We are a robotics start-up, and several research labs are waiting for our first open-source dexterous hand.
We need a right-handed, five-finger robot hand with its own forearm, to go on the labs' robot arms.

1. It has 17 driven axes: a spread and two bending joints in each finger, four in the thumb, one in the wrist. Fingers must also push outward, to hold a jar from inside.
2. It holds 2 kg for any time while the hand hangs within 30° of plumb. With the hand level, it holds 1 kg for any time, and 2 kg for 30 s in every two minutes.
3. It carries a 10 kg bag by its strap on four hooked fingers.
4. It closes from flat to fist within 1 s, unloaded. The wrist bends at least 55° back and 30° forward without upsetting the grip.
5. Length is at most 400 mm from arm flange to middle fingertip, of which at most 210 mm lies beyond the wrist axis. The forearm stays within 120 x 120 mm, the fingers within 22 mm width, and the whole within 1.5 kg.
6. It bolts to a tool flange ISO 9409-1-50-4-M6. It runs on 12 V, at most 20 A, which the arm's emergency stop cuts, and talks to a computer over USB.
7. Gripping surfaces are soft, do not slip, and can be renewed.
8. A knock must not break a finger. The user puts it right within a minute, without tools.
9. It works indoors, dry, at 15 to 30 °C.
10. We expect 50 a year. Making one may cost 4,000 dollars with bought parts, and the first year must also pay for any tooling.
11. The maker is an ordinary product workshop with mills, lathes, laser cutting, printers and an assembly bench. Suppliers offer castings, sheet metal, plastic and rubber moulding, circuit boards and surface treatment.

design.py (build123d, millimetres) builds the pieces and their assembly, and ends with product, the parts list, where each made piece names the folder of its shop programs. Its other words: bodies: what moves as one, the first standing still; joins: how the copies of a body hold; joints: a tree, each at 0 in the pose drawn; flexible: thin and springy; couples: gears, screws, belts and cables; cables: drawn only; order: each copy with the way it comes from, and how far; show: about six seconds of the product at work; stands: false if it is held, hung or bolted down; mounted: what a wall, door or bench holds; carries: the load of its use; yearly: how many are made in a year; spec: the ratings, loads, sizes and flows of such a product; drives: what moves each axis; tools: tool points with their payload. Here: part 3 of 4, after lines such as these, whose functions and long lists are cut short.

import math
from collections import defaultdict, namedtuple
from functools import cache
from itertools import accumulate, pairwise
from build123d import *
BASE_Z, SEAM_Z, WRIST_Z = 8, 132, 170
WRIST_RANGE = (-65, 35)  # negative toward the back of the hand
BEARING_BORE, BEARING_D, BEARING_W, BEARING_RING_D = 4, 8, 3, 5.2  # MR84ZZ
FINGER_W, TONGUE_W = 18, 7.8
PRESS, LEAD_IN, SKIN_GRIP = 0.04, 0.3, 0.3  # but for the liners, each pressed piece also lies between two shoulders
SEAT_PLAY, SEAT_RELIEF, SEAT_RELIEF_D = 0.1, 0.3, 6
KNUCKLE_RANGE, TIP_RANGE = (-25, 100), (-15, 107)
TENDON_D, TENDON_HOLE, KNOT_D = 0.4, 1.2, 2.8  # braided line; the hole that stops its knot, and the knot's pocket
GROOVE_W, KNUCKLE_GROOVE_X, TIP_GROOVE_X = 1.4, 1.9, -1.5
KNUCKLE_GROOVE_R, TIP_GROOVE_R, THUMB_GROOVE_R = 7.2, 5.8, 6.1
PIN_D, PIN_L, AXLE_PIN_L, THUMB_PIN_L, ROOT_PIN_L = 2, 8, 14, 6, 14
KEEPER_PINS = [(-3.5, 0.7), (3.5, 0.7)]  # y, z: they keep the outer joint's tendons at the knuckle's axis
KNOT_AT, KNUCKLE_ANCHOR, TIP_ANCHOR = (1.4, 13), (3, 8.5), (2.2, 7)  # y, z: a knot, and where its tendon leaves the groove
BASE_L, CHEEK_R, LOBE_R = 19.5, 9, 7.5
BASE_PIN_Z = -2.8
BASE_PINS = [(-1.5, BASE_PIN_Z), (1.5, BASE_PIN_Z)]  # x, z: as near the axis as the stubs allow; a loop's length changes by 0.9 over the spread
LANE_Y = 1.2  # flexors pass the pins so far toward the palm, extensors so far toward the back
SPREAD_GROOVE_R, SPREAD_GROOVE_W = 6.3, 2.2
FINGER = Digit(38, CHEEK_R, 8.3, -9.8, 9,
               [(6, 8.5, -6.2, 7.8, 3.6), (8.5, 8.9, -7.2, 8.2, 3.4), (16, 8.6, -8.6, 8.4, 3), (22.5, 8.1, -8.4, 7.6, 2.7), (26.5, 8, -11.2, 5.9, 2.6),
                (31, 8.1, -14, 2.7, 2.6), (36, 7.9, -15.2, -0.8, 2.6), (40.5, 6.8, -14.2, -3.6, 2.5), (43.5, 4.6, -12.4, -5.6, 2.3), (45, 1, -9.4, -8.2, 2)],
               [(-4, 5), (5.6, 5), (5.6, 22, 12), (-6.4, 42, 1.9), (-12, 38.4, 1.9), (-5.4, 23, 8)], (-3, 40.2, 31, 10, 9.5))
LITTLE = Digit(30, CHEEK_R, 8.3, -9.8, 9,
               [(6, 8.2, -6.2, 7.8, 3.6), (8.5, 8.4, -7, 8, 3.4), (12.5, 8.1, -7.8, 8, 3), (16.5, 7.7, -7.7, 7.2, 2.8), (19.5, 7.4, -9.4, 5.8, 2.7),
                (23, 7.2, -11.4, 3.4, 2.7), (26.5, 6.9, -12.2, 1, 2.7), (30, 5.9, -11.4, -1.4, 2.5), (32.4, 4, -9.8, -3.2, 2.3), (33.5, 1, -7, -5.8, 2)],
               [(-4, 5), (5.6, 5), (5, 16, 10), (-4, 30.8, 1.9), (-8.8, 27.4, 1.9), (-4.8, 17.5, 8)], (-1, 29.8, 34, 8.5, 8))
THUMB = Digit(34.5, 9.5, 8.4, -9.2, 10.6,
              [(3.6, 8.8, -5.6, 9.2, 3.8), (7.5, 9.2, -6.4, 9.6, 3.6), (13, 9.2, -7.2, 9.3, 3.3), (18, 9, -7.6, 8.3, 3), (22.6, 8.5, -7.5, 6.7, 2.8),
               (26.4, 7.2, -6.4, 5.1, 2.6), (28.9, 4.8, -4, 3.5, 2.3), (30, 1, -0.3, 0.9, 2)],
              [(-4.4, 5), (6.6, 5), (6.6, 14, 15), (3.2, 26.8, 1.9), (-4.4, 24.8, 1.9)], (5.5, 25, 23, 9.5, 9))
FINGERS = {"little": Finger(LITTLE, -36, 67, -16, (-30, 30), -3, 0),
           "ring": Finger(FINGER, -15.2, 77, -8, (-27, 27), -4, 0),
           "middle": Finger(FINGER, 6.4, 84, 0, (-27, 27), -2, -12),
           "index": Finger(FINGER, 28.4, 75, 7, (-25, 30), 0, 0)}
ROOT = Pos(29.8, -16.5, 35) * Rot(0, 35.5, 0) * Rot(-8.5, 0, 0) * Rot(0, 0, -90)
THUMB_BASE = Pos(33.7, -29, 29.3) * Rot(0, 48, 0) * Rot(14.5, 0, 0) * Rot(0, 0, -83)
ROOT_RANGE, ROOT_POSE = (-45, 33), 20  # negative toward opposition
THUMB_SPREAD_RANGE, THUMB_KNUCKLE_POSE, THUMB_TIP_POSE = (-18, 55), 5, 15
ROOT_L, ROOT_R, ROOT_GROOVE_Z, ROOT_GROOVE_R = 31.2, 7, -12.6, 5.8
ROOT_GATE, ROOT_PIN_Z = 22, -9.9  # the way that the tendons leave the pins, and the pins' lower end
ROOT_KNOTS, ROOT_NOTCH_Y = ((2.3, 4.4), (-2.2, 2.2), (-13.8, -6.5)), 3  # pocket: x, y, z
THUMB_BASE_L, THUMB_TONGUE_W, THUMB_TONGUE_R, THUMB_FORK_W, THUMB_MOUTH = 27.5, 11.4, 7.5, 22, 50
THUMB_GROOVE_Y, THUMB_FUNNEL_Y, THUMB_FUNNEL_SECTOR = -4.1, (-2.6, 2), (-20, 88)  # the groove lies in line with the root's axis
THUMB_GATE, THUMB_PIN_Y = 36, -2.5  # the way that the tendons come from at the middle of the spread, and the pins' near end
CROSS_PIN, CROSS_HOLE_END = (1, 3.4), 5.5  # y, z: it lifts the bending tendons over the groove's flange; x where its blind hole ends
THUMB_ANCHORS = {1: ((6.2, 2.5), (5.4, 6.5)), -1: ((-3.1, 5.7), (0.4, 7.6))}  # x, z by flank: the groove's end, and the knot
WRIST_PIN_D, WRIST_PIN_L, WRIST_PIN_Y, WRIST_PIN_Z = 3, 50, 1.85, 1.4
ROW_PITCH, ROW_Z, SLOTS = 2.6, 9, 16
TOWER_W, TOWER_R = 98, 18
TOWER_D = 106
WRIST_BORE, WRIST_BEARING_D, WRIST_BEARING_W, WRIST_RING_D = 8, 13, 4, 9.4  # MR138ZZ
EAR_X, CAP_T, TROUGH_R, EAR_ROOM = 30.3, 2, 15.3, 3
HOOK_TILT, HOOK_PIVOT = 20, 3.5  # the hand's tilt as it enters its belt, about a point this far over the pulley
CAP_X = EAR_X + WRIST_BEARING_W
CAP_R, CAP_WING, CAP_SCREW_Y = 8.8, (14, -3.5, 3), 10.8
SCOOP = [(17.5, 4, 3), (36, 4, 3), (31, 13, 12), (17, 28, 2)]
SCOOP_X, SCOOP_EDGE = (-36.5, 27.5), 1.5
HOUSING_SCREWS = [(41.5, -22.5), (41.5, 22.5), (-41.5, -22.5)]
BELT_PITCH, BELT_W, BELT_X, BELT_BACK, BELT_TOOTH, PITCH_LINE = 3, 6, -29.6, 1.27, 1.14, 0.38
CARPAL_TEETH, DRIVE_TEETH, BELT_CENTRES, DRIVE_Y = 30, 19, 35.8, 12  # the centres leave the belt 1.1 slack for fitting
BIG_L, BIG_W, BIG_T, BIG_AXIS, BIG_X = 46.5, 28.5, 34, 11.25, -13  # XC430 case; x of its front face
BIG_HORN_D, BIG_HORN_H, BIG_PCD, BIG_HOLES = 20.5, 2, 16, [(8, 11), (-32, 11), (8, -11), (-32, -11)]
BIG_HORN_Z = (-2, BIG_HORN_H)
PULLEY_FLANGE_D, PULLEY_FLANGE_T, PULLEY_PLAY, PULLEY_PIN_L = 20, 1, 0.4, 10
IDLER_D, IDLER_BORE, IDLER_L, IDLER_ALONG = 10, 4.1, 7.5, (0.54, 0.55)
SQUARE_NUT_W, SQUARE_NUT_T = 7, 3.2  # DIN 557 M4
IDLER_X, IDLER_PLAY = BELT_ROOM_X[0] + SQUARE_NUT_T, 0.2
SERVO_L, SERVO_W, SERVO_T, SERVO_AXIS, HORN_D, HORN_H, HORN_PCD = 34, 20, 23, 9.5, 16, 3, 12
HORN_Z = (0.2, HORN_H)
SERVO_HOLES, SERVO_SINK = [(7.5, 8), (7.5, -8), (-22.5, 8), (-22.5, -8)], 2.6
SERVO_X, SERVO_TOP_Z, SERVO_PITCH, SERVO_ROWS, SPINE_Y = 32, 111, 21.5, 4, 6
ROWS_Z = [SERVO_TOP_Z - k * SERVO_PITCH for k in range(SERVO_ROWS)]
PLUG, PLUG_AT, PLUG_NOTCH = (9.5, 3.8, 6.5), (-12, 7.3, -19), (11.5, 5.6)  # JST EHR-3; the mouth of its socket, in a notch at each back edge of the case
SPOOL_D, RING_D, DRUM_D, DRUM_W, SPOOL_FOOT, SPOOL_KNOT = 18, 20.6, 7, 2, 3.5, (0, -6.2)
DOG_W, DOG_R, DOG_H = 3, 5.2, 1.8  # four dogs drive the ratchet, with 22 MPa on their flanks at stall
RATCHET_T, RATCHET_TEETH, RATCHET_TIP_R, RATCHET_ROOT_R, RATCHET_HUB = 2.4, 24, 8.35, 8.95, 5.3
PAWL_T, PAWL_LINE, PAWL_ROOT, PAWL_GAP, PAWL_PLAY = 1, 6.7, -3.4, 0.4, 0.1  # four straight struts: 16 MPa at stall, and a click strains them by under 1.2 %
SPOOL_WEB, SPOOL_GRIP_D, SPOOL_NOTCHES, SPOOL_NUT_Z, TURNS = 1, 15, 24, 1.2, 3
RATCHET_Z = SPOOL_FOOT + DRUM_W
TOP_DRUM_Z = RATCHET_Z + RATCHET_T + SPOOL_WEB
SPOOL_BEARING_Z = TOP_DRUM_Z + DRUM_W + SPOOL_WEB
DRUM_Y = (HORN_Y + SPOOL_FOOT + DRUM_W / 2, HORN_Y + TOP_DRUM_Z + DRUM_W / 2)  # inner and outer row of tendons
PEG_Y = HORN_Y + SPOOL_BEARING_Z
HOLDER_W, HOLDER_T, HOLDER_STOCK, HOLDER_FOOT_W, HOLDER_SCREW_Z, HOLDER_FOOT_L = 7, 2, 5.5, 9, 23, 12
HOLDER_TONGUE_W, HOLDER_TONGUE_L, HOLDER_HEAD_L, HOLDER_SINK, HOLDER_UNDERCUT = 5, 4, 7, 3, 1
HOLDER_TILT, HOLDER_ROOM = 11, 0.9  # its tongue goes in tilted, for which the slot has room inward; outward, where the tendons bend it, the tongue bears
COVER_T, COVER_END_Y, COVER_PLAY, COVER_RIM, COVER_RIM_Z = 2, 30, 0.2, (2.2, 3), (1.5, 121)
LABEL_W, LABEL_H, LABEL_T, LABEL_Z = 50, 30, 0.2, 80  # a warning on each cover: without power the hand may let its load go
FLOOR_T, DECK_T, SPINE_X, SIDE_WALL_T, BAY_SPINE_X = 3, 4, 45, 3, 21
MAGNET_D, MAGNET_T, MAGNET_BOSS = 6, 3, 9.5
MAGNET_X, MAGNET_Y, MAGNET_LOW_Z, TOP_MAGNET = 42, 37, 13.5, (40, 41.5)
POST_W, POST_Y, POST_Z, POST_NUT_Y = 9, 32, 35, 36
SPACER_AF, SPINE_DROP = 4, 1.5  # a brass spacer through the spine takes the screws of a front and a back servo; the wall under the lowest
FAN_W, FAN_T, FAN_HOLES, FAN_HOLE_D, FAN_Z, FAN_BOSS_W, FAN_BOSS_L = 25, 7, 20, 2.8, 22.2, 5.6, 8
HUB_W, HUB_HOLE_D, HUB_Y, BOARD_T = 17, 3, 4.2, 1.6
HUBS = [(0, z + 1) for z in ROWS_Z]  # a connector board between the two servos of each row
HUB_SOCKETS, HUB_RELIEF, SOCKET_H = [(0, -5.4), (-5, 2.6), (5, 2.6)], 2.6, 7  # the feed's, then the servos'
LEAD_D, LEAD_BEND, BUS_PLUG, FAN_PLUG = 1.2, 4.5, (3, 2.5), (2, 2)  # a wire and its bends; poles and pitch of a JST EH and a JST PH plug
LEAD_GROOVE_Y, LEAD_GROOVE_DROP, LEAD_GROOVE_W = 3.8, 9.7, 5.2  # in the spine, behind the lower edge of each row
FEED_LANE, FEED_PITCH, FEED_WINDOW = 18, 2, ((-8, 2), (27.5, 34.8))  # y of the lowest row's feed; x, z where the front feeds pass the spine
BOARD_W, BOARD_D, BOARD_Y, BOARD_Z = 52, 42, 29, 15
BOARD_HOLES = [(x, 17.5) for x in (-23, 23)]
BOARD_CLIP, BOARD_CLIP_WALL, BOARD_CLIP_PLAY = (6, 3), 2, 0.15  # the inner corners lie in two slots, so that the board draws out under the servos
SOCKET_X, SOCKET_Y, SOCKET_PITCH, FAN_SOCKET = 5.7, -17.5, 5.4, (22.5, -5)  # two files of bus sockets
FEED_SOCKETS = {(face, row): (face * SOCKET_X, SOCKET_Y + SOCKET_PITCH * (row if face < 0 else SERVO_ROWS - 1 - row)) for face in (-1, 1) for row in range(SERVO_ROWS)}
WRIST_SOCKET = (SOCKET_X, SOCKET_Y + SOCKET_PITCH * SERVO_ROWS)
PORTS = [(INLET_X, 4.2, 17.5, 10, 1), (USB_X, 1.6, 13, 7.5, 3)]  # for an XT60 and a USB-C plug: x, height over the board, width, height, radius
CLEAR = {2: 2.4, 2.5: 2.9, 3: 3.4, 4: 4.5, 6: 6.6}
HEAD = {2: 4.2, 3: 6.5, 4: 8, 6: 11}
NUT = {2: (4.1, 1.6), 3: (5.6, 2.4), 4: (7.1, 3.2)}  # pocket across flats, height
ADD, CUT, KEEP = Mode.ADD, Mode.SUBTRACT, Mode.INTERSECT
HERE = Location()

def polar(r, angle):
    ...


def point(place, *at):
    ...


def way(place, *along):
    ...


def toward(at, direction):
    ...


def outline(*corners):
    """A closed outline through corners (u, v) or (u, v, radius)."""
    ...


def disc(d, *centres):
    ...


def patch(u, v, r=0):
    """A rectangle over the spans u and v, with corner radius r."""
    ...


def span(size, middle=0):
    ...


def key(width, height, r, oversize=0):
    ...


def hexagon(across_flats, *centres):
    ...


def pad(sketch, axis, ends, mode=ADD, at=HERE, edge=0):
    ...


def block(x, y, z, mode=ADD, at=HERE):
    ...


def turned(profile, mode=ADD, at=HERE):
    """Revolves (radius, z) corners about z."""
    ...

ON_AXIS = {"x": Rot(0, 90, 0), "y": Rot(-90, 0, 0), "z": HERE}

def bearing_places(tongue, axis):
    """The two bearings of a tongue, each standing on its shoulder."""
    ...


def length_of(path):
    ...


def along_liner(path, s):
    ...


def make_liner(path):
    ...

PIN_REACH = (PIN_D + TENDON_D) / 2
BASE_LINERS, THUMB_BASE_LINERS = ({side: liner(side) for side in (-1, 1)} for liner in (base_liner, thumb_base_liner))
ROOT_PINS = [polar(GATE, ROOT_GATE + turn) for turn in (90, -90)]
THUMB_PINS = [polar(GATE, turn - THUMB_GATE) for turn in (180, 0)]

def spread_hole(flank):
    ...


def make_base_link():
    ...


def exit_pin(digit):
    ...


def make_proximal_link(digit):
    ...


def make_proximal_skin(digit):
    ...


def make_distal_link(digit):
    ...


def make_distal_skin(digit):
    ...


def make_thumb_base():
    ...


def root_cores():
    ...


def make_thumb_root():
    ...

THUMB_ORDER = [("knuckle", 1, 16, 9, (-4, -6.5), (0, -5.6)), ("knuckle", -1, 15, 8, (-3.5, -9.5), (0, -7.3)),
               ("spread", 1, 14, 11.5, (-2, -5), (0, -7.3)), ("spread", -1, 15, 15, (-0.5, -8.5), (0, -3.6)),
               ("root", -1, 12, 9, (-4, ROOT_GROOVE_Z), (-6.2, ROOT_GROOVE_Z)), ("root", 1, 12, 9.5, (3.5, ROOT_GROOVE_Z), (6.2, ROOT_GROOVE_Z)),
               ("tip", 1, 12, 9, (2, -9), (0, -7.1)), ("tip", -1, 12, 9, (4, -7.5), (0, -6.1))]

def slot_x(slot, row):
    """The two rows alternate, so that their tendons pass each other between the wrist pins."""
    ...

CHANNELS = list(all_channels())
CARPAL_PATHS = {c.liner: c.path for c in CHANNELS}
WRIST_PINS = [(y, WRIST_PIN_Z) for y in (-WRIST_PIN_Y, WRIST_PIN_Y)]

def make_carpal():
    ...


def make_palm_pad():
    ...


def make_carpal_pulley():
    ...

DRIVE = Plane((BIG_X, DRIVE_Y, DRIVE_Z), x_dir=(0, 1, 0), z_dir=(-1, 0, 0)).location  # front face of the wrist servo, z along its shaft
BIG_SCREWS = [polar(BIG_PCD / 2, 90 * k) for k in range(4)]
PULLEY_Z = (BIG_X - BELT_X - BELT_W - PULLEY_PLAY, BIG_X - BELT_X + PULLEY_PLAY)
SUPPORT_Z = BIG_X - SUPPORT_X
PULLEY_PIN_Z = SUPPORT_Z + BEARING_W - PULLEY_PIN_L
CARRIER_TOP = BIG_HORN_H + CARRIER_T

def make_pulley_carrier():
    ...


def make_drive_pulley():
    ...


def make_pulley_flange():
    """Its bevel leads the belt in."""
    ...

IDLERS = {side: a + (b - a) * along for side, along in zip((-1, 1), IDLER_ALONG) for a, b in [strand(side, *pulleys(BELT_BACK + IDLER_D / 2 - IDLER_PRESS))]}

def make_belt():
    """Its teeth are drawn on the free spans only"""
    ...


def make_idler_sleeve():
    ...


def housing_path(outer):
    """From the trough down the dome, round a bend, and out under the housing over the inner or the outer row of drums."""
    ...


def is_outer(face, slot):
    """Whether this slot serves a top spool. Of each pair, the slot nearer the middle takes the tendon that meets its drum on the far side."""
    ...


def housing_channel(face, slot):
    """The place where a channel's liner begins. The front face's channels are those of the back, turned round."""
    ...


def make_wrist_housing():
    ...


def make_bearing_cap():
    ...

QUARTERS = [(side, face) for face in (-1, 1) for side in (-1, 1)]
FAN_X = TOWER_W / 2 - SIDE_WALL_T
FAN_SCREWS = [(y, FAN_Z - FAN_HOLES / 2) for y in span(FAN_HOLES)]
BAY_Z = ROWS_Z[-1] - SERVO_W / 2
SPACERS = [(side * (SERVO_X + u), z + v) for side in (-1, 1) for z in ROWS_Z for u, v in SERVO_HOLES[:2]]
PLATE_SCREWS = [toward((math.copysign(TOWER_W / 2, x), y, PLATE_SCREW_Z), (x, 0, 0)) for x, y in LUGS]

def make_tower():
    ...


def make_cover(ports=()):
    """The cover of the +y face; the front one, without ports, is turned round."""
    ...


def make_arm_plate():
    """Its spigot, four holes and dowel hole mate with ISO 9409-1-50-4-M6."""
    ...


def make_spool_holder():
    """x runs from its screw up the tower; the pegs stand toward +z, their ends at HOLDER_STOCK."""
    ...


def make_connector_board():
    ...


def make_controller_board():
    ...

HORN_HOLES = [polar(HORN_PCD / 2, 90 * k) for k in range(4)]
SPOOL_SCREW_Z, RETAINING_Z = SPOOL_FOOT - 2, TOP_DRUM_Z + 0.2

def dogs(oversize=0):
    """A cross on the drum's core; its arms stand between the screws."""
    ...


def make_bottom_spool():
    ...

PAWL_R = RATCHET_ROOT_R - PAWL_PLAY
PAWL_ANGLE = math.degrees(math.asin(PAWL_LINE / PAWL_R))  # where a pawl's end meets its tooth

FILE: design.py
def make_ratchet():
    """Four pawls. Seen from outside, the top spool clicks over them clockwise; its tendon pulls it back against their ends, and so along their length."""
    (inner, outer), hub, tip = span(PAWL_T, PAWL_LINE), RATCHET_HUB, polar(PAWL_R, PAWL_ANGLE)
    pawl = outline((0, 0), (hub, hub), (PAWL_ROOT, inner - PAWL_GAP, 0.15), (PAWL_ROOT, inner, 0.15), (tip[0] * inner / PAWL_LINE, inner), tip,
                   (tip[0] - 1.6, outer), (PAWL_ROOT - 0.5, outer), (-hub, inner), (-hub, hub))
    with BuildPart() as part:
        with BuildSketch():
            with PolarLocations(0, 4):
                add(pawl)
            Circle(CLEAR[2] / 2, mode=CUT)
        extrude(amount=RATCHET_T)
        pad(dogs(-PRESS), "z", (0, DOG_H), CUT)
    return part.part


def make_top_spool():
    step, web, grip = 360 / RATCHET_TEETH, RATCHET_Z + RATCHET_T, TOP_DRUM_Z + DRUM_W
    top = SPOOL_BEARING_Z + BEARING_W
    with BuildPart() as part:
        turned([(0, RATCHET_Z), (RING_D / 2, RATCHET_Z), (RING_D / 2, TOP_DRUM_Z), (DRUM_D / 2, TOP_DRUM_Z), (DRUM_D / 2, grip), (SPOOL_GRIP_D / 2 - 0.8, grip),
                (SPOOL_GRIP_D / 2, grip + 0.8), (SPOOL_GRIP_D / 2, top), (0, top)])
        teeth = [polar(r, PAWL_ANGLE + k * step) for k in range(RATCHET_TEETH) for r in (RATCHET_TIP_R, RATCHET_ROOT_R)]
        pad(outline(*teeth), "z", (RATCHET_Z, web), CUT)
        seat = BEARING_D / 2 - PRESS / 2
        turned([(0, web), (CLEAR[2] / 2 - 0.1, web), (CLEAR[2] / 2 - 0.1, RETAINING_Z), (HEAD[2] / 2, RETAINING_Z), (HEAD[2] / 2, SPOOL_BEARING_Z - 0.8),
                (SEAT_RELIEF_D / 2, SPOOL_BEARING_Z), (seat, SPOOL_BEARING_Z), (seat, top - LEAD_IN), (seat + LEAD_IN, top), (0, top)], CUT)
        # A knurl to tension it by, and the tendon's hole with a pocket that keeps its knot clear of the holder
        with BuildSketch(Plane.XY.offset(SPOOL_BEARING_Z + 0.8)):
            with PolarLocations(SPOOL_GRIP_D / 2, SPOOL_NOTCHES, 180 / SPOOL_NOTCHES):
                Circle(0.55)
        extrude(amount=BEARING_W, mode=CUT)
        pad(disc(TENDON_HOLE, SPOOL_KNOT), "z", (grip - 0.1, top), CUT)
        pad(disc(KNOT_D, SPOOL_KNOT) + patch(span(KNOT_D), (SPOOL_KNOT[1], -SPOOL_D)), "z", (top - 2.2, top), CUT)
    return part.part


# ======== Bought parts, to their sizes

def make_ring(bore, d, width):
    with BuildPart() as part:
        pad(disc(d) - disc(bore), "z", (0, width))
        chamfer(part.edges().filter_by(GeomType.CIRCLE), 0.1)
    return part.part


def make_dowel(d, length):
    with BuildPart() as part:
        pad(disc(d), "z", (0, length))
        chamfer(part.edges().filter_by(GeomType.CIRCLE), 0.2)
    return part.part


def make_cap_screw(d, length):
    head, drive = {2: (3.8, 1.5), 2.5: (4.5, 2), 3: (5.5, 2.5), 4: (7, 3)}[d]
    with BuildPart() as part:
        turned([(0, -length), (0.38 * d, -length), (d / 2, 0.12 * d - length), (d / 2, 0), (head / 2, 0), (head / 2, 0.9 * d), (head / 2 - 0.08 * d, d), (0, d)])
        pad(hexagon(drive), "z", (0.45 * d, d), CUT)
    return part.part


def make_countersunk_screw(d, length, head):
    with BuildPart() as part:
        turned([(0, -length), (0.38 * d, -length), (d / 2, 0.12 * d - length), (d / 2, (d - head) / 2), (head / 2, 0), (0, 0)])
        pad(hexagon(0.62 * d), "z", (-0.45 * d, 0), CUT)
    return part.part


def make_tapping_screw(length):
    with BuildPart() as part:
        turned([(0, -length), (0.2, -length), (1.1, 1.76 - length), (1.1, 0), (2.1, 0), (2.1, 1.06), (1.4, 1.83), (0, 1.83)])
        pad(patch(span(2.2), span(0.5)) + patch(span(0.5), span(2.2)), "z", (0.9, 2), CUT)
    return part.part


def make_nut(d):
    with BuildPart() as part:
        pad(hexagon(NUT[d][0] - 0.1) - disc(d), "z", (0, NUT[d][1]))
    return part.part


def make_spacer():
    with BuildPart() as part:
        pad(hexagon(SPACER_AF) - disc(2), "z", (0, 2 * SPINE_Y))
    return part.part


def make_square_nut():
    with BuildPart() as part:
        pad(patch(span(SQUARE_NUT_W), span(SQUARE_NUT_W)) - disc(4), "z", (0, SQUARE_NUT_T))
    return part.part


def plug_outline(play):
    """A three-pole plug with its key."""
    return patch(span(PLUG[0] + play), span(PLUG[1] + play)) + patch(span(3 + play), (0, PLUG[1] / 2 + 0.6 + play / 2))


def socket(at):
    pad(plug_outline(0), "z", (-PLUG[2], 1), CUT, at)


def make_plug():
    with BuildPart() as part:
        pad(plug_outline(0), "z", (-PLUG[2], 0))
    return part.part


SERVO_SOCKETS = [Plane((PLUG_AT[0], side * PLUG_AT[1], PLUG_AT[2]), x_dir=(side, 0, 0), z_dir=(0, 0, -1)).location for side in (-1, 1)]
BIG_SOCKET = Plane((4, BIG_W / 2, BIG_X), x_dir=(0, 0, 1), z_dir=(0, 1, 0)).location


def make_servo_case():
    with BuildPart() as part:
        pad(patch((SERVO_AXIS - SERVO_L, SERVO_AXIS), span(SERVO_W), 1), "z", (-SERVO_T, 0))
        pad(disc(4.6, *SERVO_HOLES) + disc(4.6, *((u + math.copysign(1.5, u), v + math.copysign(1.5, v)) for u, v in SERVO_HOLES)), "z", (-SERVO_SINK, 0), CUT)
        pad(disc(CLEAR[2], *SERVO_HOLES), "z", (-SERVO_T, 0), CUT)
        pad(disc(6.1), "z", (HORN_Z[0] - 4.05, 0), CUT)
        for place in SERVO_SOCKETS:
            block(*map(span, PLUG_NOTCH), (0, SERVO_T), CUT, place)
            socket(place)
    return part.part


def make_horn(d, ends, holes):
    with BuildPart() as part:
        pad(disc(d) - disc(2, *holes), "z", ends)
        pad(disc(6), "z", (ends[0] - 4, ends[0]))
    return part.part


def make_wrist_servo_case():
    with BuildPart() as part:
        pad(patch((BIG_AXIS - BIG_L, BIG_AXIS), span(BIG_W), 2), "z", (-BIG_T, 0))
        pad(disc(BIG_HORN_D + 0.4), "z", (-2.2, 0), CUT)
        pad(disc(6.1), "z", (BIG_HORN_Z[0] - 4.05, 0), CUT)
        pad(disc(2.5, *BIG_HOLES), "z", (-BIG_T, 5 - BIG_T), CUT)
        socket(BIG_SOCKET)
    return part.part


def make_warning_label():
    with BuildPart() as part:
        pad(key(LABEL_W, LABEL_H, 2), "z", (0, LABEL_T))
    return part.part


def make_fan():
    with BuildPart() as part:
        pad(patch(span(FAN_W), span(FAN_W), 2) - disc(FAN_W - 1.4), "z", (0, FAN_T))
        pad(disc(FAN_HOLE_D, *((u, v) for u in span(FAN_HOLES) for v in span(FAN_HOLES))), "z", (0, FAN_T), CUT)
        pad(disc(12), "z", (0, FAN_T - 0.6))
        pad(patch(span(FAN_W - 1), span(1.4)) + patch(span(1.4), span(FAN_W - 1)), "z", (0, 1))
        for k in range(5):
            block((5, FAN_W / 2 - 1.4), span(6), span(0.6), at=Rot(0, 0, 72 * k) * Pos(0, 0, 3.8) * Rot(35, 0, 0))
    return part.part


# ======== Where each copy stands, what holds it, and when it goes in

PLACES, BODIES = defaultdict(list), defaultdict(list, frame=[])
JOINS, JOINTS, COUPLES, DRIVES, CABLES, ORDER = [], [], [], [], [], []
X, Y, Z = Vector(1, 0, 0), Vector(0, 1, 0), Vector(0, 0, 1)
AT_BASE, AT_SEAM, AT_WRIST = Pos(0, 0, BASE_Z), Pos(0, 0, SEAM_Z), Pos(0, 0, WRIST_Z)


def xyz(vector):
    return [round(v, 4) for v in vector]


def put(piece, place, body="frame", to=None, by=None):
    """Adds a copy of the piece, joins it to another if asked, and gives its name."""
    PLACES[piece].append(place)
    name = f"{piece}-{len(PLACES[piece])}"
    BODIES[body].append(name)
    if to:
        JOINS.append([name, to, by])
    return name


def step(copies, direction=None, travel=25):
    copies = [copies] if isinstance(copies, str) else list(copies)
    return {"put": copies, "from": xyz(direction), "travel": travel} if direction is not None else {"put": copies}


def by_path(copy, *moves):
    """A step of several straight moves, given from the copy's place outward."""
    return {"put": [copy], "path": [xyz(move) for move in moves]}


def fitted(piece, place, body="frame", to=None, by=None, travel=25, sense=1):
    """The step that brings a new copy in along its own z."""
    return step(put(piece, place, body, to, by), way(place, 0, 0, sense), travel)


def group(name, steps):
    ORDER.append({"group": name, "steps": steps})
    return "@" + name


def hinge(name, on, place, axis, limits=None, pose=0, **more):
    JOINTS.append({"name": name, "type": "hinge", "on": on, "moves": name, "at": xyz(place.position), "axis": xyz(way(place, *axis)),
                   **({"range": [end - pose for end in limits]} if limits else {}), **more})


def bearing(place, shaft, seat, kind="Bearing", holds=("press", "snap"), travel=10):
    """The step that fits a bearing; shaft and seat are (copy, body)."""
    rings = [put(f"{kind} {ring} ring", place, body, copy if how else None, how) for ring, (copy, body), how in zip(("inner", "outer"), (shaft, seat), holds)]
    return step(rings, way(place, 0, 0, 1), travel)


def tongue_bearings(place, width, axis, link, fork_link):
    return [bearing(place * p, link, fork_link) for p in bearing_places(width, axis)]


CARPAL = (put("Carpal", AT_WRIST, "wrist"), "wrist")
HOUSING = (put("Wrist housing", AT_SEAM), "frame")
LINKS, FRAMES = {}, {}  # by joint: the link that it moves as (copy, body), and that link's place
hinge("wrist", "frame", AT_WRIST, X, WRIST_RANGE)


def link(joint, piece, place):
    LINKS[joint], FRAMES[joint] = (put(piece, place, joint), joint), place
    return LINKS[joint]


def axle(place, link):
    return fitted("Axle pin", place * ON_AXIS["x"] * Pos(0, 0, -AXLE_PIN_L / 2), link[1], link[0], "press")


def threaded(liners):
    """The step that slides liners along their channels, each through its land."""
    return {"put": liners, "in_place": "threaded"}


def bending_links(name, kind, digit, base, knuckle, knuckle_pose, tip_pose):
    """Proximal and distal link of a digit with their skins, pins and bearings, as one group."""
    near = knuckle * Rot(knuckle_pose, 0, 0)
    far = near * Pos(0, 0, digit.length) * Rot(tip_pose, 0, 0)
    proximal, distal = link(f"{name} knuckle", f"{kind} proximal link", near), link(f"{name} tip", f"{kind} distal link", far)
    hinge(proximal[1], base[1], near, X, KNUCKLE_RANGE, knuckle_pose)
    hinge(distal[1], proximal[1], far, X, TIP_RANGE, tip_pose)
    # The skins are stretched on, and a fingertip's is locked by the nail that stands through it
    tip = group(f"{name} fingertip", [
        step(distal[0]), axle(far, distal),
        step(put(f"{kind} distal skin", far, distal[1], distal[0], "press"), way(far * Rot(digit.nail[2] / 2, 0, 0), *Z), 50),
        *tongue_bearings(far, TONGUE_W, "x", distal, proximal)])
    return group(f"{name} phalanges", [
        step(proximal[0]), axle(near, proximal),
        *(fitted("Guide pin", near * Pos(x - PIN_L / 2, *at) * ON_AXIS["x"], proximal[1], proximal[0], "press")
          for x, at in (*((0, pin) for pin in KEEPER_PINS), (TIP_GROOVE_X, exit_pin(digit)))),
        fitted(f"{kind} proximal skin", near, proximal[1], proximal[0], "press", 50, -1),
        step(tip, way(near, *Z)),
        *tongue_bearings(near, TONGUE_W, "x", proximal, base)])


def lined(piece, liners, place, base):
    return threaded([put(piece, place * at, base[1], base[0], "press") for _, at in liners.values()])


def finger_step(name, f):
    place = AT_WRIST * Pos(f.x, 0, f.z) * Rot(0, f.lean, 0)
    base = link(f"{name} spread", "Finger base link", place)
    # A finger spreads through its whole range once the others have made way
    aside = {f"{other} spread": g.spread[g.x > f.x] + g.middle - g.lean for other, g in FINGERS.items() if g is not f}
    hinge(base[1], "wrist", place, Y, f.spread, f.lean - f.middle, after=aside)
    outer = bending_links(name, "Little" if f.digit is LITTLE else "Finger", f.digit, base, place * Pos(0, 0, BASE_L), 0, f.bend)
    pins = [fitted("Guide pin", place * Pos(x, -PIN_L / 2, z) * ON_AXIS["y"], base[1], base[0], "press") for x, z in BASE_PINS]
    whole = group(f"{name} finger", [step(base[0]), lined("Base liner", BASE_LINERS, place, base), *pins,
                                     step(outer, way(place, *Z), 30), *tongue_bearings(place, TONGUE_W, "y", base, CARPAL)])
    return step(whole, way(place, *Z), 130)


def thumb_step():
    at_root, place = AT_WRIST * ROOT, AT_WRIST * THUMB_BASE
    root, base = link("thumb root", "Thumb root link", at_root), link("thumb spread", "Thumb base link", place)
    hinge(root[1], "wrist", at_root, Z, ROOT_RANGE, ROOT_POSE)
    hinge(base[1], root[1], place, Y, THUMB_SPREAD_RANGE)
    outer = bending_links("thumb", "Thumb", THUMB, base, place * Pos(0, 0, THUMB_BASE_L), THUMB_KNUCKLE_POSE, THUMB_TIP_POSE)
    swinging = group("thumb above its root", [
        step(base[0]), lined("Thumb base liner", THUMB_BASE_LINERS, place, base),
        fitted("Guide pin", place * Pos(-PIN_L / 2, *CROSS_PIN) * ON_AXIS["x"], base[1], base[0], "press", sense=-1),
        *(step(put("Thumb guide pin", place * Pos(x, THUMB_PIN_Y, z) * ON_AXIS["y"], base[1], base[0], "glue"), way(place, *-Z)) for x, z in THUMB_PINS),
        step(outer, way(place, *Z), 30), *tongue_bearings(place, THUMB_TONGUE_W, "y", base, root)])
    whole = group("thumb", [
        step(root[0]), *(step(put("Root pin", at_root * Pos(x, y, ROOT_PIN_Z), root[1], root[0], "glue"), way(at_root, *polar(-1, ROOT_GATE), 0)) for x, y in ROOT_PINS),
        *(fitted("Guide pin", at_root * core, root[1], root[0], "press") for core in root_cores()),
        *tongue_bearings(at_root, ROOT_L, "z", root, CARPAL), step(swinging, way(place * Rot(0, THUMB_MOUTH, 0), *Z), 30)])
    return step(whole, way(at_root, *X), 40)


def hand_steps():
    """The hand is hooked into its belt with the left end down, and swung into the right seat; the left bearing follows from outside."""
    liners = [put(c.liner, AT_WRIST * c.place, "wrist", CARPAL[0], "press") for c in CHANNELS]
    pulley = put("Carpal pulley", AT_WRIST, "wrist", CARPAL[0], "press")
    left, right = (AT_WRIST * Rot(0, side * 90, 0) * Pos(0, 0, EAR_X) for side in (-1, 1))
    hand = group("hand", [
        step(CARPAL[0]), threaded(liners),
        *(finger_step(name, f) for name, f in FINGERS.items()),
        step(put("Palm pad", AT_WRIST, "wrist", CARPAL[0], "snap"), -Y), thumb_step(),
        *(step(put("Wrist pin", AT_WRIST * Pos(-WRIST_PIN_L / 2, y, z) * ON_AXIS["x"], "wrist", CARPAL[0], "glue"), -Z) for y, z in WRIST_PINS),
        step(pulley, -X), bearing(right, CARPAL, HOUSING, "Wrist bearing")])
    swing = {"at": [BELT_X + BELT_W / 2, 0, WRIST_Z + HOOK_PIVOT], "axis": [0, -1, 0], "angle": HOOK_TILT}
    return [{**by_path(hand, X * 8 + Z * 3, Z * 45), "turn": swing}, bearing(left, CARPAL, HOUSING, "Wrist bearing", ("press", None))]


def wrist_drive_steps():
    body = "wrist pulley"
    hinge(body, "frame", DRIVE, -Z)
    servo = [put("Wrist servo case", DRIVE), put("Wrist servo horn", DRIVE, body)]
    carrier = put("Pulley carrier", DRIVE, body)
    pulley = put("Drive pulley", DRIVE, body, carrier, "press")
    flange = put("Pulley flange", DRIVE * Pos(0, 0, PULLEY_Z[1]), body, pulley, "glue")
    pin = put("Pulley pin", DRIVE * Pos(0, 0, PULLEY_PIN_Z), body, pulley, "press")
    # Pin and bearing are pressed away from the servo, on an anvil that stands in the key's socket and backs the pin
    wheel = group("drive pulley", [step(pulley), step(flange, -X), step(pin, -X), bearing(DRIVE * Pos(0, 0, SUPPORT_Z), (pin, body), HOUSING)])
    unit = group("wrist drive", [
        step(servo), step(carrier, -X), step([put("Carrier screw", DRIVE * Pos(u, v, CARRIER_TOP), body) for u, v in BIG_SCREWS], -X),
        step(wheel, -X), fitted("Servo plug", DRIVE * BIG_SOCKET, "frame", servo[0], "snap")])
    belt = put("Belt", AT_WRIST)
    ratio = CARPAL_TEETH / DRIVE_TEETH
    COUPLES.append({"follows": body, "drive": "wrist", "between": [pulley, "Carpal pulley-1"], "belt": belt})
    # The servo gives 0.6 N m continuously and 1.9 at stall: a level hand holds about 1 kg for any time, a hanging one the full payload (with the palm turning upward, only to about 9 deg from plumb), and a level one that briefly.
    # Its own temperature limit is set to 55 deg C, under the softening of the housing
    DRIVES.append({"joint": "wrist", "by": servo, "rated": round(0.6 * ratio, 2), "peak": round(1.9 * ratio, 2), "speed": round(420 / ratio)})
    screws = [put("Wrist servo screw", DRIVE * Pos(u, v, BIG_X - SCOOP_X[1]) * Rot(180, 0, 0)) for u, v in BIG_HOLES if v < 0]
    # The belt is endless: it goes up into the housing with the drive, hanging slack on its pulley until the hand is in
    return [step(unit, -Z, 40), step(screws, X, 35)], {"put": [belt], "in_place": "wound"}


def tensioner_steps(body, y, z):
    """Screw, washer and nut clamp the wall; the sleeve rolls with the belt. The back one goes up in front of the guard."""
    at = lambda x: Pos(x, y, z) * Rot(0, -90, 0)
    hinge(body, "frame", at(IDLER_X), -Z)
    sleeve = put("Idler sleeve", at(IDLER_X + IDLER_PLAY + IDLER_L), body)
    COUPLES.append({"follows": body, "drive": "wrist", "between": [sleeve, "Carpal pulley-1"], "belt": "Belt-1", "crossed": True})
    return [step(put("Square nut", at(IDLER_X)), -Z, 30), by_path(sleeve, Y * (DRIVE_Y - y), -Z * 30) if y > DRIVE_Y else step(sleeve, -Z, 30),
            step(put("Washer", at(SCOOP_X[0])), -X), step(put("Tensioner screw", at(SCOOP_X[0] - 0.8)), -X, 35)]


def wrist_step():
    liners = [put("Outer wrist liner" if is_outer(face, slot) else "Inner wrist liner", AT_SEAM * housing_channel(face, slot), "frame", HOUSING[0], "press")
              for face in (-1, 1) for slot in range(SLOTS)]
    magnets = [put("Magnet", AT_SEAM * Pos(side * TOP_MAGNET[0], face * TOP_MAGNET[1], 0), "frame", HOUSING[0], "glue") for side, face in QUARTERS]
    hand, (drive, belt) = hand_steps(), wrist_drive_steps()
    steps = [step(HOUSING[0]), threaded(liners), step(magnets, -Z),
             *(s for body, at in zip(("front idler", "back idler"), IDLERS.values()) for s in tensioner_steps(body, at.X, at.Y)), *drive, *hand, belt]
    for side in (-1, 1):
        place = Plane((side * CAP_X, 0, WRIST_Z), x_dir=(0, side, 0), z_dir=(side, 0, 0)).location
        steps += [fitted("Bearing cap", place), step([put("Cap screw", place * Pos(u, 0, CAP_T)) for u in (-CAP_SCREW_Y, CAP_SCREW_Y)], X * side)]
    return step(group("wrist", steps), Z, 40), magnets


def served_by(channel):
    """Side, face and row of the servo that a channel leads to: the rows cross at the wrist, and the innermost slots reach lowest."""
    offset = channel.slot - (SLOTS - 1) / 2
    return (1 if offset > 0 else -1), -channel.row, SERVO_ROWS - 1 - int(abs(offset)) // 2


def servo_place(side, face, row):
    return Plane((side * SERVO_X, face * (SPINE_Y + SERVO_T), ROWS_Z[row]), x_dir=(side, 0, 0), z_dir=(0, face, 0)).location


def hub_place(face, hub):
    return Plane((hub[0], face * HUB_Y, hub[1]), x_dir=(-face, 0, 0), z_dir=(0, face, 0)).location


def tendon_arm(joint):
    grooves = {"thumb root": ROOT_GROOVE_R, "thumb spread": THUMB_GROOVE_R, "spread": SPREAD_GROOVE_R, "knuckle": KNUCKLE_GROOVE_R, "tip": TIP_GROOVE_R}
    return grooves.get(joint, grooves.get(joint.split()[1])) + TENDON_D / 2

def tower_steps():
    tower = put("Tower", AT_BASE)
    wrist, top_magnets = wrist_step()
    steps = [step(tower), *(by_path(put("M4 nut", Pos(x, y, SEAM_Z - DECK_T - NUT[4][1]), "frame", tower, "press"), X * math.copysign(10, -x), Y * math.copysign(40, y))
                            for x, y in HOUSING_SCREWS)]
    for side in (-1, 1):
        steps += [step(put("Fan", Plane((side * FAN_X, 0, FAN_Z), x_dir=(0, -side, 0), z_dir=(-side, 0, 0)).location), -Z, 35),
                  step([put("Fan screw", toward((side * TOWER_W / 2, y, z), X * side)) for y, z in FAN_SCREWS], X * side)]
    low_magnets = []
    for side, face in QUARTERS:
        low_magnets.append(put("Magnet", Pos(side * MAGNET_X, face * (MAGNET_Y - MAGNET_T), MAGNET_LOW_Z) * Rot(-90 * face, 0, 0), "frame", tower, "glue"))
        nut = put("M3 nut", Pos(side * SERVO_X, face * POST_NUT_Y, HOLDER_SCREW_Z) * Rot(-90 * face, 0, 0))
        steps += [step(low_magnets[-1], Y * face), by_path(nut, X * side * -10, Y * face * 30)]
    steps.append(step([put("Servo spacer", Pos(x, -SPINE_Y, z) * ON_AXIS["y"], "frame", tower, "press") for x, z in SPACERS], Y, 15))
    for face in (-1, 1):
        steps.append(step([put("Connector board", hub_place(face, hub), "frame", tower, "press") for hub in HUBS], Y * face, 12))
    # Servos with their bottom spools and ratchets. When the hand is on, their tendons are knotted, hooked in at the rim and wound; then the top spools follow
    holders = {q: put("Spool holder", Plane((q[0] * SERVO_X, q[1] * (PEG_Y + HOLDER_STOCK), HOLDER_SCREW_Z), x_dir=Z, z_dir=Y * -q[1]).location) for q in QUARTERS}
    stages = {face: defaultdict(list) for face in (-1, 1)}
    for c in (c for c in CHANNELS if not is_outer(-c.row, c.slot)):
        (side, face, row), joint = served_by(c), f"{c.finger} {c.joint}"
        place, body, stage = servo_place(side, face, row), f"{joint} spool", stages[face]
        horn = place * Pos(0, 0, HORN_H)
        hinge(body, "frame", horn, Z)
        servo = [put("Servo case", place), put("Servo horn", place, body)]
        lower = min((place * s for s in SERVO_SOCKETS), key=lambda p: p.position.Z)
        # The top spool is set by clicking it round the ratchet, and then turns with the horn; its screw is only snug, and glued in its nut
        spool, top = put("Bottom spool", horn, body), put("Top spool", horn, body)
        steps.append(step(group(f"{joint} servo", [step(servo), fitted("Servo plug", lower, "frame", servo[0], "snap")]), Y * face, 40))
        stage["servo screws"] += [put("Servo screw", place * Pos(u, v, -SERVO_SINK)) for u, v in SERVO_HOLES[:2]]
        stage["bottom spools"].append(group(body, [step(spool), fitted("M2 nut", horn * Pos(0, 0, SPOOL_NUT_Z), body, sense=-1)]))
        stage["spool screws"] += [put("Spool screw", horn * Pos(u, v, SPOOL_SCREW_Z), body) for u, v in HORN_HOLES[:3]]
        stage["ratchets"].append(put("Ratchet", horn * Pos(0, 0, RATCHET_Z), body, spool, "press"))
        stage["top spools"].append(top)
        stage["retaining screws"].append(put("Retaining screw", horn * Pos(0, 0, RETAINING_Z), body))
        stage["bearings"].append(bearing(horn * Pos(0, 0, SPOOL_BEARING_Z), (holders[side, face], "frame"), (top, body), holds=(None, "press")))
        ratio = tendon_arm(joint) / (DRUM_D / 2 + TENDON_D / 2)
        # A spool also turns a little with the knuckle or spread joint whose pins its tendons pass
        COUPLES.append({"follows": body, "drive": joint, "ratio": round(c.pull * ratio, 2), "cable": True})
        DRIVES.append({"joint": joint, "by": servo, "rated": round(0.29 * 0.8 * ratio, 2), "peak": round(0.8 * ratio, 2), "speed": round(420 / ratio)})
    for face, stage in stages.items():
        steps += [step(stage["servo screws"], Y * face, 45), *(step(s, Y * face) for s in stage["bottom spools"]),
                  step(stage["spool screws"], Y * face), step(stage["ratchets"], Y * face)]
    steps += [wrist, step([put("Housing screw", AT_SEAM * Pos(x, y, SCOOP[0][1])) for x, y in HOUSING_SCREWS], Z, 45)]
    for face, stage in stages.items():
        steps += [step(stage["top spools"], Y * face), step(stage["retaining screws"], Y * face), *stage["bearings"]]
    for (side, face), holder in holders.items():
        down, out = polar(HOLDER_TONGUE_L + 2, HOLDER_TILT)
        swing = {"at": [side * SERVO_X, face * (PEG_Y + BEARING_W / 2), SEAM_Z], "axis": [face, 0, 0], "angle": HOLDER_TILT}
        steps += [{**by_path(holder, Y * face * out - Z * down, Y * face * 20), "turn": swing},
                  fitted("Holder screw", Pos(side * SERVO_X, face * (PEG_Y + HOLDER_STOCK - HOLDER_SINK), HOLDER_SCREW_Z) * Rot(-90 * face, 0, 0))]
    steps += [by_path(put("Controller board", CONTROLLER), Y * (BOARD_CLIP[1] + 1), Z * 2, Y * 50),
              step([put("Board screw", CONTROLLER * Pos(u, v, BOARD_T)) for u, v in BOARD_HOLES], Z, 12)]
    for face, piece in ((-1, "Front cover"), (1, "Back cover")):
        cover = put(piece, AT_BASE * Rot(0, 0, 90 - 90 * face))
        label_place = Plane((0, face * TOWER_D / 2, LABEL_Z), x_dir=(-face, 0, 0), z_dir=(0, face, 0)).location
        inside = [step(cover), fitted("Warning label", label_place, "frame", cover, "glue")]
        for side in (-1, 1):
            k = QUARTERS.index((side, face))
            low = put("Magnet", Pos(side * MAGNET_X, face * MAGNET_Y, MAGNET_LOW_Z) * Rot(-90 * face, 0, 0), "frame", cover, "glue")
            high = put("Magnet", Pos(side * TOP_MAGNET[0], face * TOP_MAGNET[1], SEAM_Z - COVER_PLAY - MAGNET_T), "frame", cover, "glue")
            JOINS.extend([[low, low_magnets[k], "magnet"], [high, top_magnets[k], "magnet"]])
            inside += [step(low, Y * -face), step(high, Z)]
        steps.append(step(group(piece.lower(), inside), Y * face, 40))
    # The arm plate comes last: it is on the arm by then, where its four M6 x 10 screws were driven with nothing over them
    return [*steps, step(put("Arm plate", HERE), -Z), *(fitted("Plate screw", place) for place in PLATE_SCREWS)]


CONTROLLER = Pos(0, BOARD_Y, BOARD_Z)
ORDER.extend(tower_steps())


# ======== Tendons and leads

def on(body, place, *corners):
    return [(body, point(place, *c)) for c in corners]


def laid(corners, radius):
    """A cable's points along straight runs between (body, point) corners, each corner rounded."""
    runs = [b[1] - a[1] for a, b in zip(corners, corners[1:])]
    room = [run.length * (0.95 if k in (0, len(runs) - 1) else 0.49) for k, run in enumerate(runs)]
    through = [(*corners[0], runs[0].normalized())]
    for (body, at), before, after, *free in zip(corners[1:], runs, runs[1:], room, room[1:]):
        cut = min(max(radius * math.tan(math.radians(before.get_angle(after)) / 2), 0.3), *free)
        (start, end), half = (at - before.normalized() * cut, at + after.normalized() * cut), math.cos(math.radians(before.get_angle(after)) / 2)
        crown = [(body, ((start + end) / 2 + at * half) / (1 + half), (end - start).normalized())] if half < 0.9 else []
        through += [(body, start, before.normalized()), *crown, (body, end, after.normalized())]
    return through + [(*corners[-1], runs[-1].normalized())]


def cable(d, finish, through):
    CABLES.append({"d": d, "finish": finish, "through": [[body, xyz(at), xyz(along)] for body, at, along in through]})


def in_liner(body, place, path):
    """A tendon's corners through a liner, from just before its beginning to just beyond its end."""
    ticks, end = [], length_of(path)
    for (length, bow, _), stop in zip(path, accumulate(length for length, *_ in path)):
        count = math.ceil(length / math.sqrt(bow)) if bow else 0
        ticks += [stop - length * (1 - k / count) for k in range(count + 1) if count]
    return [(body, (place * along_liner(path, s)).position) for s in (-0.6, *(s for s in ticks if 1 < s < end - 1), end + 0.6)]


def past(pin, *angles):
    """A tendon's corners round a pin."""
    return [(pin[0] + u, pin[1] + v) for u, v in (polar(PIN_REACH + 0.05, a) for a in angles)]


def in_digit(c):
    """A tendon's corners from its knot down to the carpal."""
    joint, thumb, side = f"{c.finger} {c.joint}", c.finger == "thumb", -c.pull
    here = lambda name, *corners: on(f"{c.finger} {name}", FRAMES[f"{c.finger} {name}"], *corners)
    r = tendon_arm(joint) + 0.1
    if c.joint == "root":
        wrap = (0, 30, 58, 86, 108) if c.pull > 0 else (0, -30, -58, -84, -106)
        return here("root", (ROOT_KNOTS[0][1] - 0.8, 0, ROOT_GROOVE_Z), *((*polar(r * 1.04, a), ROOT_GROOVE_Z) for a in wrap))
    if c.joint == "spread" and not thumb:
        mouth, knot = spread_hole(c.pull)
        return here("spread", knot + (mouth - knot) * 0.25, mouth + (mouth - knot) * 0.06, (c.pull * r * 1.02, 0, 0), (c.pull * r, 0, -3))
    if c.joint == "spread":
        wrap = [polar(r * 1.04, a) for a in ((0, -26, -52, -76) if c.pull > 0 else (145,))]
        corners = here("spread", *((u, THUMB_GROOVE_Y, v) for u, v in (*THUMB_ANCHORS[c.pull][::-1], *wrap)))
    else:
        x, (y, z) = (TIP_GROOVE_X, TIP_ANCHOR) if c.joint == "tip" else (KNUCKLE_GROOVE_X, KNUCKLE_ANCHOR)
        wrap = (polar(r * 1.04, a) for a in ((30, 0) if c.joint == "tip" else (30, 5, -18)))
        corners = here(c.joint, *((x, side * u, v) for u, v in (KNOT_AT, (y, z), *wrap)))
        if c.joint == "tip":
            over = past(exit_pin(THUMB if thumb else FINGERS[c.finger].digit), 10) if side < 0 else []
            corners += here("knuckle", *((x, u, v) for u, v in (*over, *past(KEEPER_PINS[side > 0], 90 + 90 * side))))
        else:
            path, place = (THUMB_BASE_LINERS if thumb else BASE_LINERS)[side]
            corners += in_liner(f"{c.finger} spread", FRAMES[f"{c.finger} spread"] * place, path)[::-1]
        if thumb:
            corners += here("spread", *((x / 6, u, v) for u, v in past(CROSS_PIN, 10 * (side < 0), -20)),
                            *((u, CROSS_PIN[0] + side * 0.2, v) for u, v in past(THUMB_PINS[0], -10, -45)))
        else:
            corners += here("spread", (x / 5, side * (LANE_Y + 0.4 * (c.joint == "tip")), BASE_PIN_Z))
    if thumb:
        corners += here("root", (0, *THUMB_ORDER[c.slot - SLOTS // 2][-1]))
    return corners


def tendon(c):
    side, face, row = served_by(c)
    outer, x = is_outer(face, c.slot), slot_x(c.slot, c.row)
    *housing, (_, end) = in_liner("frame", AT_SEAM * housing_channel(face, c.slot), housing_path(outer))
    corners = [*in_digit(c), *in_liner("wrist", AT_WRIST * c.place, c.path)[::-1],
               ("wrist", Vector(x, c.row * 0.2, WRIST_Z + WRIST_PIN_Z + 0.7)), ("frame", Vector(x, face * 0.4, WRIST_Z + 0.3)), *housing, ("frame", end)]
    # Down the tower to the drum, three turns round it, and out to the knot
    body, r = f"{c.finger} {c.joint} spool", DRUM_D / 2 + TENDON_D / 2 + 0.03
    horn = servo_place(side, face, row) * Pos(0, 0, HORN_H)
    start = point(horn.inverse(), end.X, face * DRUM_Y[outer], end.Z)
    sense = -1 if outer else 1  # seen from outside, a top spool winds in clockwise, as its ratchet clicks, and a bottom spool anticlockwise
    first = math.degrees(math.atan2(start.Y, start.X) + sense * math.acos(r / math.hypot(start.X, start.Y)))
    sweep_angle = 360 * TURNS + (sense * (-90 - sense * 55 - first)) % 360
    count, lead = round(sweep_angle / 90), (DRUM_W / 2 - TENDON_D / 2 - 0.05) * (1 if outer else -1)
    wraps = [(body, point(horn, *polar(r, a), start.Z + lead * (2 * k / count - 1)), way(horn, *polar(1, a + sense * 90), 0))
             for k in range(count + 1) for a in [first + sense * sweep_angle * k / count]]
    knot = (body, point(horn, *SPOOL_KNOT, start.Z + lead * 1.7), way(horn, sense * 0.45, -0.3, lead))
    cable(TENDON_D, "white plastic", [*laid([*corners, wraps[0][:2]], 4.4 * TENDON_D)[:-1], *wraps, knot])


for channel in CHANNELS:
    tendon(channel)


def lead(*corners, poles=BUS_PLUG[0]):
    """One wire for each pole, through corners: the point of the middle, and the step from one wire to the next."""
    for k in range(poles):
        cable(LEAD_D, "black rubber", laid([("frame", Vector(at) + across * (k - (poles - 1) / 2)) for at, across in corners], LEAD_BEND))


def hub_plug(face, row, k):
    return point(hub_place(face, HUBS[row]), *HUB_SOCKETS[k], BOARD_T + SOCKET_H)


def board_plug(x, y):
    return point(CONTROLLER, x, y, BOARD_T + SOCKET_H)


def servo_lead(side, face, row):
    """Out of the back of the servo, along the spine's groove to the middle, and in a loop into the connector board."""
    pitch, out, z = BUS_PLUG[1], Y * face, ROWS_Z[row]
    plug, socket = Vector(side * (SERVO_X + PLUG_AT[0]), face * (SPINE_Y + SERVO_T + PLUG_AT[2]), z - PLUG_AT[1]), hub_plug(face, row, 1 if side * face > 0 else 2)
    groove, low, loop = face * (LEAD_GROOVE_Y + 1), z - LEAD_GROOVE_DROP, socket.Y + face * (LEAD_BEND + 2)
    lead((plug, X * side * pitch), ((plug.X, groove, plug.Z - 1), X * side * pitch - Z), ((socket.X - side * 0.4, groove, low), -Z * LEAD_D),
         ((socket.X, loop, low), (out - Z) * LEAD_D), ((socket.X, loop, socket.Z), out * LEAD_D + Z * pitch), (socket, Z * pitch))


def feed(face, row):
    """Down its lane between the servos to the controller; the front ones cross the spine, one over the other."""
    hub, board, wide, close = hub_plug(face, row, 0), board_plug(*FEED_SOCKETS[face, row]), X * BUS_PLUG[1], X * LEAD_D
    lane = face * (FEED_LANE + FEED_PITCH * (SERVO_ROWS - 1 - row))
    turn, over = (board.Z + 9, board.Z + 3) if face > 0 else [FEED_WINDOW[1][0] + LEAD_D + 1.5 * row] * 2
    lead((hub, wide), ((0, lane, hub.Z), close), ((0, lane, turn), close), ((board.X, board.Y, over), close), (board, wide))


# Supply: 12 V, 21 A from a mains adapter at the XT60 inlet (30 A), switched by the arm's emergency stop. With every servo stalled the hand draws 15.7 A.
#   12 V bus: nine branches, each behind a resettable fuse that holds 2 A on the controller board, with plugs of 3 A and wires of 0.34 mm2.
#   Eight feed a connector board and its two servos (1.76 A at stall), the ninth the wrist servo (1.4 A at stall).
#   Each servo holds its own driver, encoder, and current and temperature sensors; the third wire of its lead is the half-duplex data line.
#   12 V behind a resettable fuse of 0.5 A: the two fans, 0.08 A each, from plugs of their own; they blow in at the base, and the air leaves at the open sides, the scoops and the wrist.
#   5 V, 30 mA from the board's regulator, behind the same fuse: the USB bridge and the bus buffers.
for board_face, board_row in FEED_SOCKETS:
    feed(board_face, board_row)
    servo_lead(-1, board_face, board_row)
    servo_lead(1, board_face, board_row)
wrist_plug, wrist_socket, wrist_lane = point(DRIVE * BIG_SOCKET, 0, 0, 0.01), board_plug(*WRIST_SOCKET), FEED_LANE + FEED_PITCH * (SERVO_ROWS + 1)
lead((wrist_plug, X * BUS_PLUG[1]), *((at, X * LEAD_D) for at in (wrist_plug - Z * 7, (0, wrist_lane, wrist_plug.Z - 13), (0, wrist_lane, BAY_Z), wrist_socket + Z * 5)),
     (wrist_socket, X * BUS_PLUG[1]))
for hand in (-1, 1):
    fan_plug, fan_x, fan_z = board_plug(hand * FAN_SOCKET[0], FAN_SOCKET[1]), hand * (FAN_X - FAN_T / 2), FAN_Z + 8
    lead(((fan_x, FAN_W / 2, fan_z), X * hand * LEAD_D), ((fan_x, fan_plug.Y, fan_z), (X * hand + Y) * LEAD_D), ((fan_plug.X, fan_plug.Y, fan_z), Y * LEAD_D),
         (fan_plug, Y * FAN_PLUG[1]), poles=FAN_PLUG[0])


def placed(piece, part):
    return [place * part for place in PLACES[piece]]


def carpal_liner(piece):
    """All are cut from one tube, each to its channel's length."""
    return placed(piece, make_liner(CARPAL_PATHS[piece]))


if __name__ == "__main__":
    assembly = Compound(children=[
        *placed("Tower", make_tower()),  # Tower
        *placed("Front cover", make_cover()),  # Front cover
        *placed("Back cover", make_cover(PORTS)),  # Back cover
        *placed("Arm plate", make_arm_plate()),  # Arm plate
        *placed("Wrist housing", make_wrist_housing()),  # Wrist housing
        *placed("Bearing cap", make_bearing_cap()),  # Bearing cap
        *placed("Carpal", make_carpal()),  # Carpal
        *placed("Palm pad", make_palm_pad()),  # Palm pad
        *placed("Finger base link", make_base_link()),  # Finger base link
        *placed("Finger proximal link", make_proximal_link(FINGER)),  # Finger proximal link
        *placed("Finger distal link", make_distal_link(FINGER)),  # Finger distal link
        *placed("Finger proximal skin", make_proximal_skin(FINGER)),  # Finger proximal skin
        *placed("Finger distal skin", make_distal_skin(FINGER)),  # Finger distal skin
        *placed("Little proximal link", make_proximal_link(LITTLE)),  # Little proximal link
        *placed("Little distal link", make_distal_link(LITTLE)),  # Little distal link
        *placed("Little proximal skin", make_proximal_skin(LITTLE)),  # Little proximal skin
        *placed("Little distal skin", make_distal_skin(LITTLE)),  # Little distal skin
        *placed("Thumb root link", make_thumb_root()),  # Thumb root link
        *placed("Thumb base link", make_thumb_base()),  # Thumb base link
        *placed("Thumb proximal link", make_proximal_link(THUMB)),  # Thumb proximal link
        *placed("Thumb distal link", make_distal_link(THUMB)),  # Thumb distal link
        *placed("Thumb proximal skin", make_proximal_skin(THUMB)),  # Thumb proximal skin
        *placed("Thumb distal skin", make_distal_skin(THUMB)),  # Thumb distal skin
        *placed("Carpal pulley", make_carpal_pulley()),  # Carpal pulley
        *placed("Drive pulley", make_drive_pulley()),  # Drive pulley
        *placed("Pulley flange", make_pulley_flange()),  # Pulley flange
        *placed("Pulley carrier", make_pulley_carrier()),  # Pulley carrier
        *placed("Idler sleeve", make_idler_sleeve()),  # Idler sleeve
        *placed("Bottom spool", make_bottom_spool()),  # Bottom spool
        *placed("Ratchet", make_ratchet()),  # Ratchet
        *placed("Top spool", make_top_spool()),  # Top spool
        *placed("Spool holder", make_spool_holder()),  # Spool holder
        *placed("Controller board", make_controller_board()),  # Controller board
        *placed("Connector board", make_connector_board()),  # Connector board
        *placed("Base liner", make_liner(BASE_LINERS[1][0])),  # Base liner
        *placed("Thumb base liner", make_liner(THUMB_BASE_LINERS[1][0])),  # Thumb base liner
        *carpal_liner("Little spread left liner"),  # Little spread left liner
        *carpal_liner("Little spread right liner"),  # Little spread right liner
        *carpal_liner("Little knuckle extensor liner"),  # Little knuckle extensor liner
        *carpal_liner("Little knuckle flexor liner"),  # Little knuckle flexor liner
        *carpal_liner("Little tip extensor liner"),  # Little tip extensor liner
        *carpal_liner("Little tip flexor liner"),  # Little tip flexor liner
        *carpal_liner("Ring spread left liner"),  # Ring spread left liner
        *carpal_liner("Ring spread right liner"),  # Ring spread right liner
        *carpal_liner("Ring knuckle extensor liner"),  # Ring knuckle extensor liner
        *carpal_liner("Ring knuckle flexor liner"),  # Ring knuckle flexor liner
        *carpal_liner("Ring tip extensor liner"),  # Ring tip extensor liner
        *carpal_liner("Ring tip flexor liner"),  # Ring tip flexor liner
        *carpal_liner("Middle spread left liner"),  # Middle spread left liner
        *carpal_liner("Middle spread right liner"),  # Middle spread right liner
        *carpal_liner("Middle knuckle extensor liner"),  # Middle knuckle extensor liner
        *carpal_liner("Middle knuckle flexor liner"),  # Middle knuckle flexor liner
        *carpal_liner("Middle tip extensor liner"),  # Middle tip extensor liner
        *carpal_liner("Middle tip flexor liner"),  # Middle tip flexor liner
        *carpal_liner("Index spread left liner"),  # Index spread left liner
        *carpal_liner("Index spread right liner"),  # Index spread right liner
        *carpal_liner("Index knuckle extensor liner"),  # Index knuckle extensor liner
        *carpal_liner("Index knuckle flexor liner"),  # Index knuckle flexor liner
        *carpal_liner("Index tip extensor liner"),  # Index tip extensor liner
        *carpal_liner("Index tip flexor liner"),  # Index tip flexor liner
        *carpal_liner("Thumb root left liner"),  # Thumb root left liner
        *carpal_liner("Thumb root right liner"),  # Thumb root right liner
        *carpal_liner("Thumb spread left liner"),  # Thumb spread left liner
        *carpal_liner("Thumb spread right liner"),  # Thumb spread right liner
        *carpal_liner("Thumb knuckle extensor liner"),  # Thumb knuckle extensor liner
        *carpal_liner("Thumb knuckle flexor liner"),  # Thumb knuckle flexor liner
        *carpal_liner("Thumb tip extensor liner"),  # Thumb tip extensor liner
        *carpal_liner("Thumb tip flexor liner"),  # Thumb tip flexor liner
        *placed("Inner wrist liner", make_liner(housing_path(outer=False))),  # Inner wrist liner
        *placed("Outer wrist liner", make_liner(housing_path(outer=True))),  # Outer wrist liner
        *placed("Servo case", make_servo_case()),  # Servo case
        *placed("Servo horn", make_horn(HORN_D, HORN_Z, HORN_HOLES)),  # Servo horn
        *placed("Wrist servo case", make_wrist_servo_case()),  # Wrist servo case
        *placed("Wrist servo horn", make_horn(BIG_HORN_D, BIG_HORN_Z, BIG_SCREWS)),  # Wrist servo horn
        *placed("Servo plug", make_plug()),  # Servo plug
        *placed("Fan", make_fan()),  # Fan
        *placed("Belt", make_belt()),  # Belt
        *placed("Bearing inner ring", make_ring(BEARING_BORE, BEARING_RING_D, BEARING_W)),  # Bearing inner ring
        *placed("Bearing outer ring", make_ring(BEARING_RING_D + 0.1, BEARING_D, BEARING_W)),  # Bearing outer ring
        *placed("Wrist bearing inner ring", make_ring(WRIST_BORE, WRIST_RING_D, WRIST_BEARING_W)),  # Wrist bearing inner ring
        *placed("Wrist bearing outer ring", make_ring(WRIST_RING_D + 0.1, WRIST_BEARING_D, WRIST_BEARING_W)),  # Wrist bearing outer ring
        *placed("Guide pin", make_dowel(PIN_D, PIN_L)),  # Guide pin
        *placed("Thumb guide pin", make_dowel(PIN_D, THUMB_PIN_L)),  # Thumb guide pin
        *placed("Axle pin", make_dowel(PIN_D, AXLE_PIN_L)),  # Axle pin
        *placed("Root pin", make_dowel(PIN_D, ROOT_PIN_L)),  # Root pin
        *placed("Wrist pin", make_dowel(WRIST_PIN_D, WRIST_PIN_L)),  # Wrist pin
        *placed("Pulley pin", make_dowel(BEARING_BORE, PULLEY_PIN_L)),  # Pulley pin
        *placed("Magnet", make_dowel(MAGNET_D, MAGNET_T)),  # Magnet
        *placed("Spool screw", make_cap_screw(2, 4)),  # Spool screw
        *placed("Retaining screw", make_cap_screw(2, 8)),  # Retaining screw
        *placed("Carrier screw", make_cap_screw(2, 8)),  # Carrier screw
        *placed("Wrist servo screw", make_cap_screw(2.5, 10)),  # Wrist servo screw
        *placed("Holder screw", make_cap_screw(3, 14)),  # Holder screw
        *placed("Housing screw", make_cap_screw(4, 12)),  # Housing screw
        *placed("Tensioner screw", make_cap_screw(4, 14)),  # Tensioner screw
        *placed("Plate screw", make_countersunk_screw(4, 16, 8.96)),  # Plate screw
        *placed("Cap screw", make_countersunk_screw(2, 6, 3.8)),  # Cap screw
        *placed("Servo screw", make_cap_screw(2, 25)),  # Servo screw
        *placed("Servo spacer", make_spacer()),  # Servo spacer
        *placed("Fan screw", make_tapping_screw(16)),  # Fan screw
        *placed("Board screw", make_tapping_screw(6.5)),  # Board screw
        *placed("M2 nut", make_nut(2)),  # M2 nut
        *placed("M3 nut", make_nut(3)),  # M3 nut
        *placed("M4 nut", make_nut(4)),  # M4 nut
        *placed("Square nut", make_square_nut()),  # Square nut
        *placed("Washer", make_ring(4.3, 9, 0.8)),  # Washer
        *placed("Warning label", make_warning_label()),  # Warning label
    ])


def made(material, finish, *names):
    return {name: {"folder": name.lower().replace(" ", "_"), "material": material, "finish": finish} for name in names}


def tapped(d, pitch, holes, ends):
    return [{"male": False, "d": d, "pitch": pitch, "from": [u, v, ends[0]], "to": [u, v, ends[1]]} for u, v in holes]


def all_fingers(**angles):
    return {f"{name} {joint}": angle for name in FINGERS for joint, angle in angles.items()}


SMALL_SERVO = "bus servo XC330-T288-T 12 V 0.88 A 1.0 N m, with driver and encoder"
WRIST_SERVO = "bus servo XC430-T240BB-T 12 V 1.4 A 1.9 N m, with driver and encoder"
KINDS = ("Finger", "Little", "Thumb")
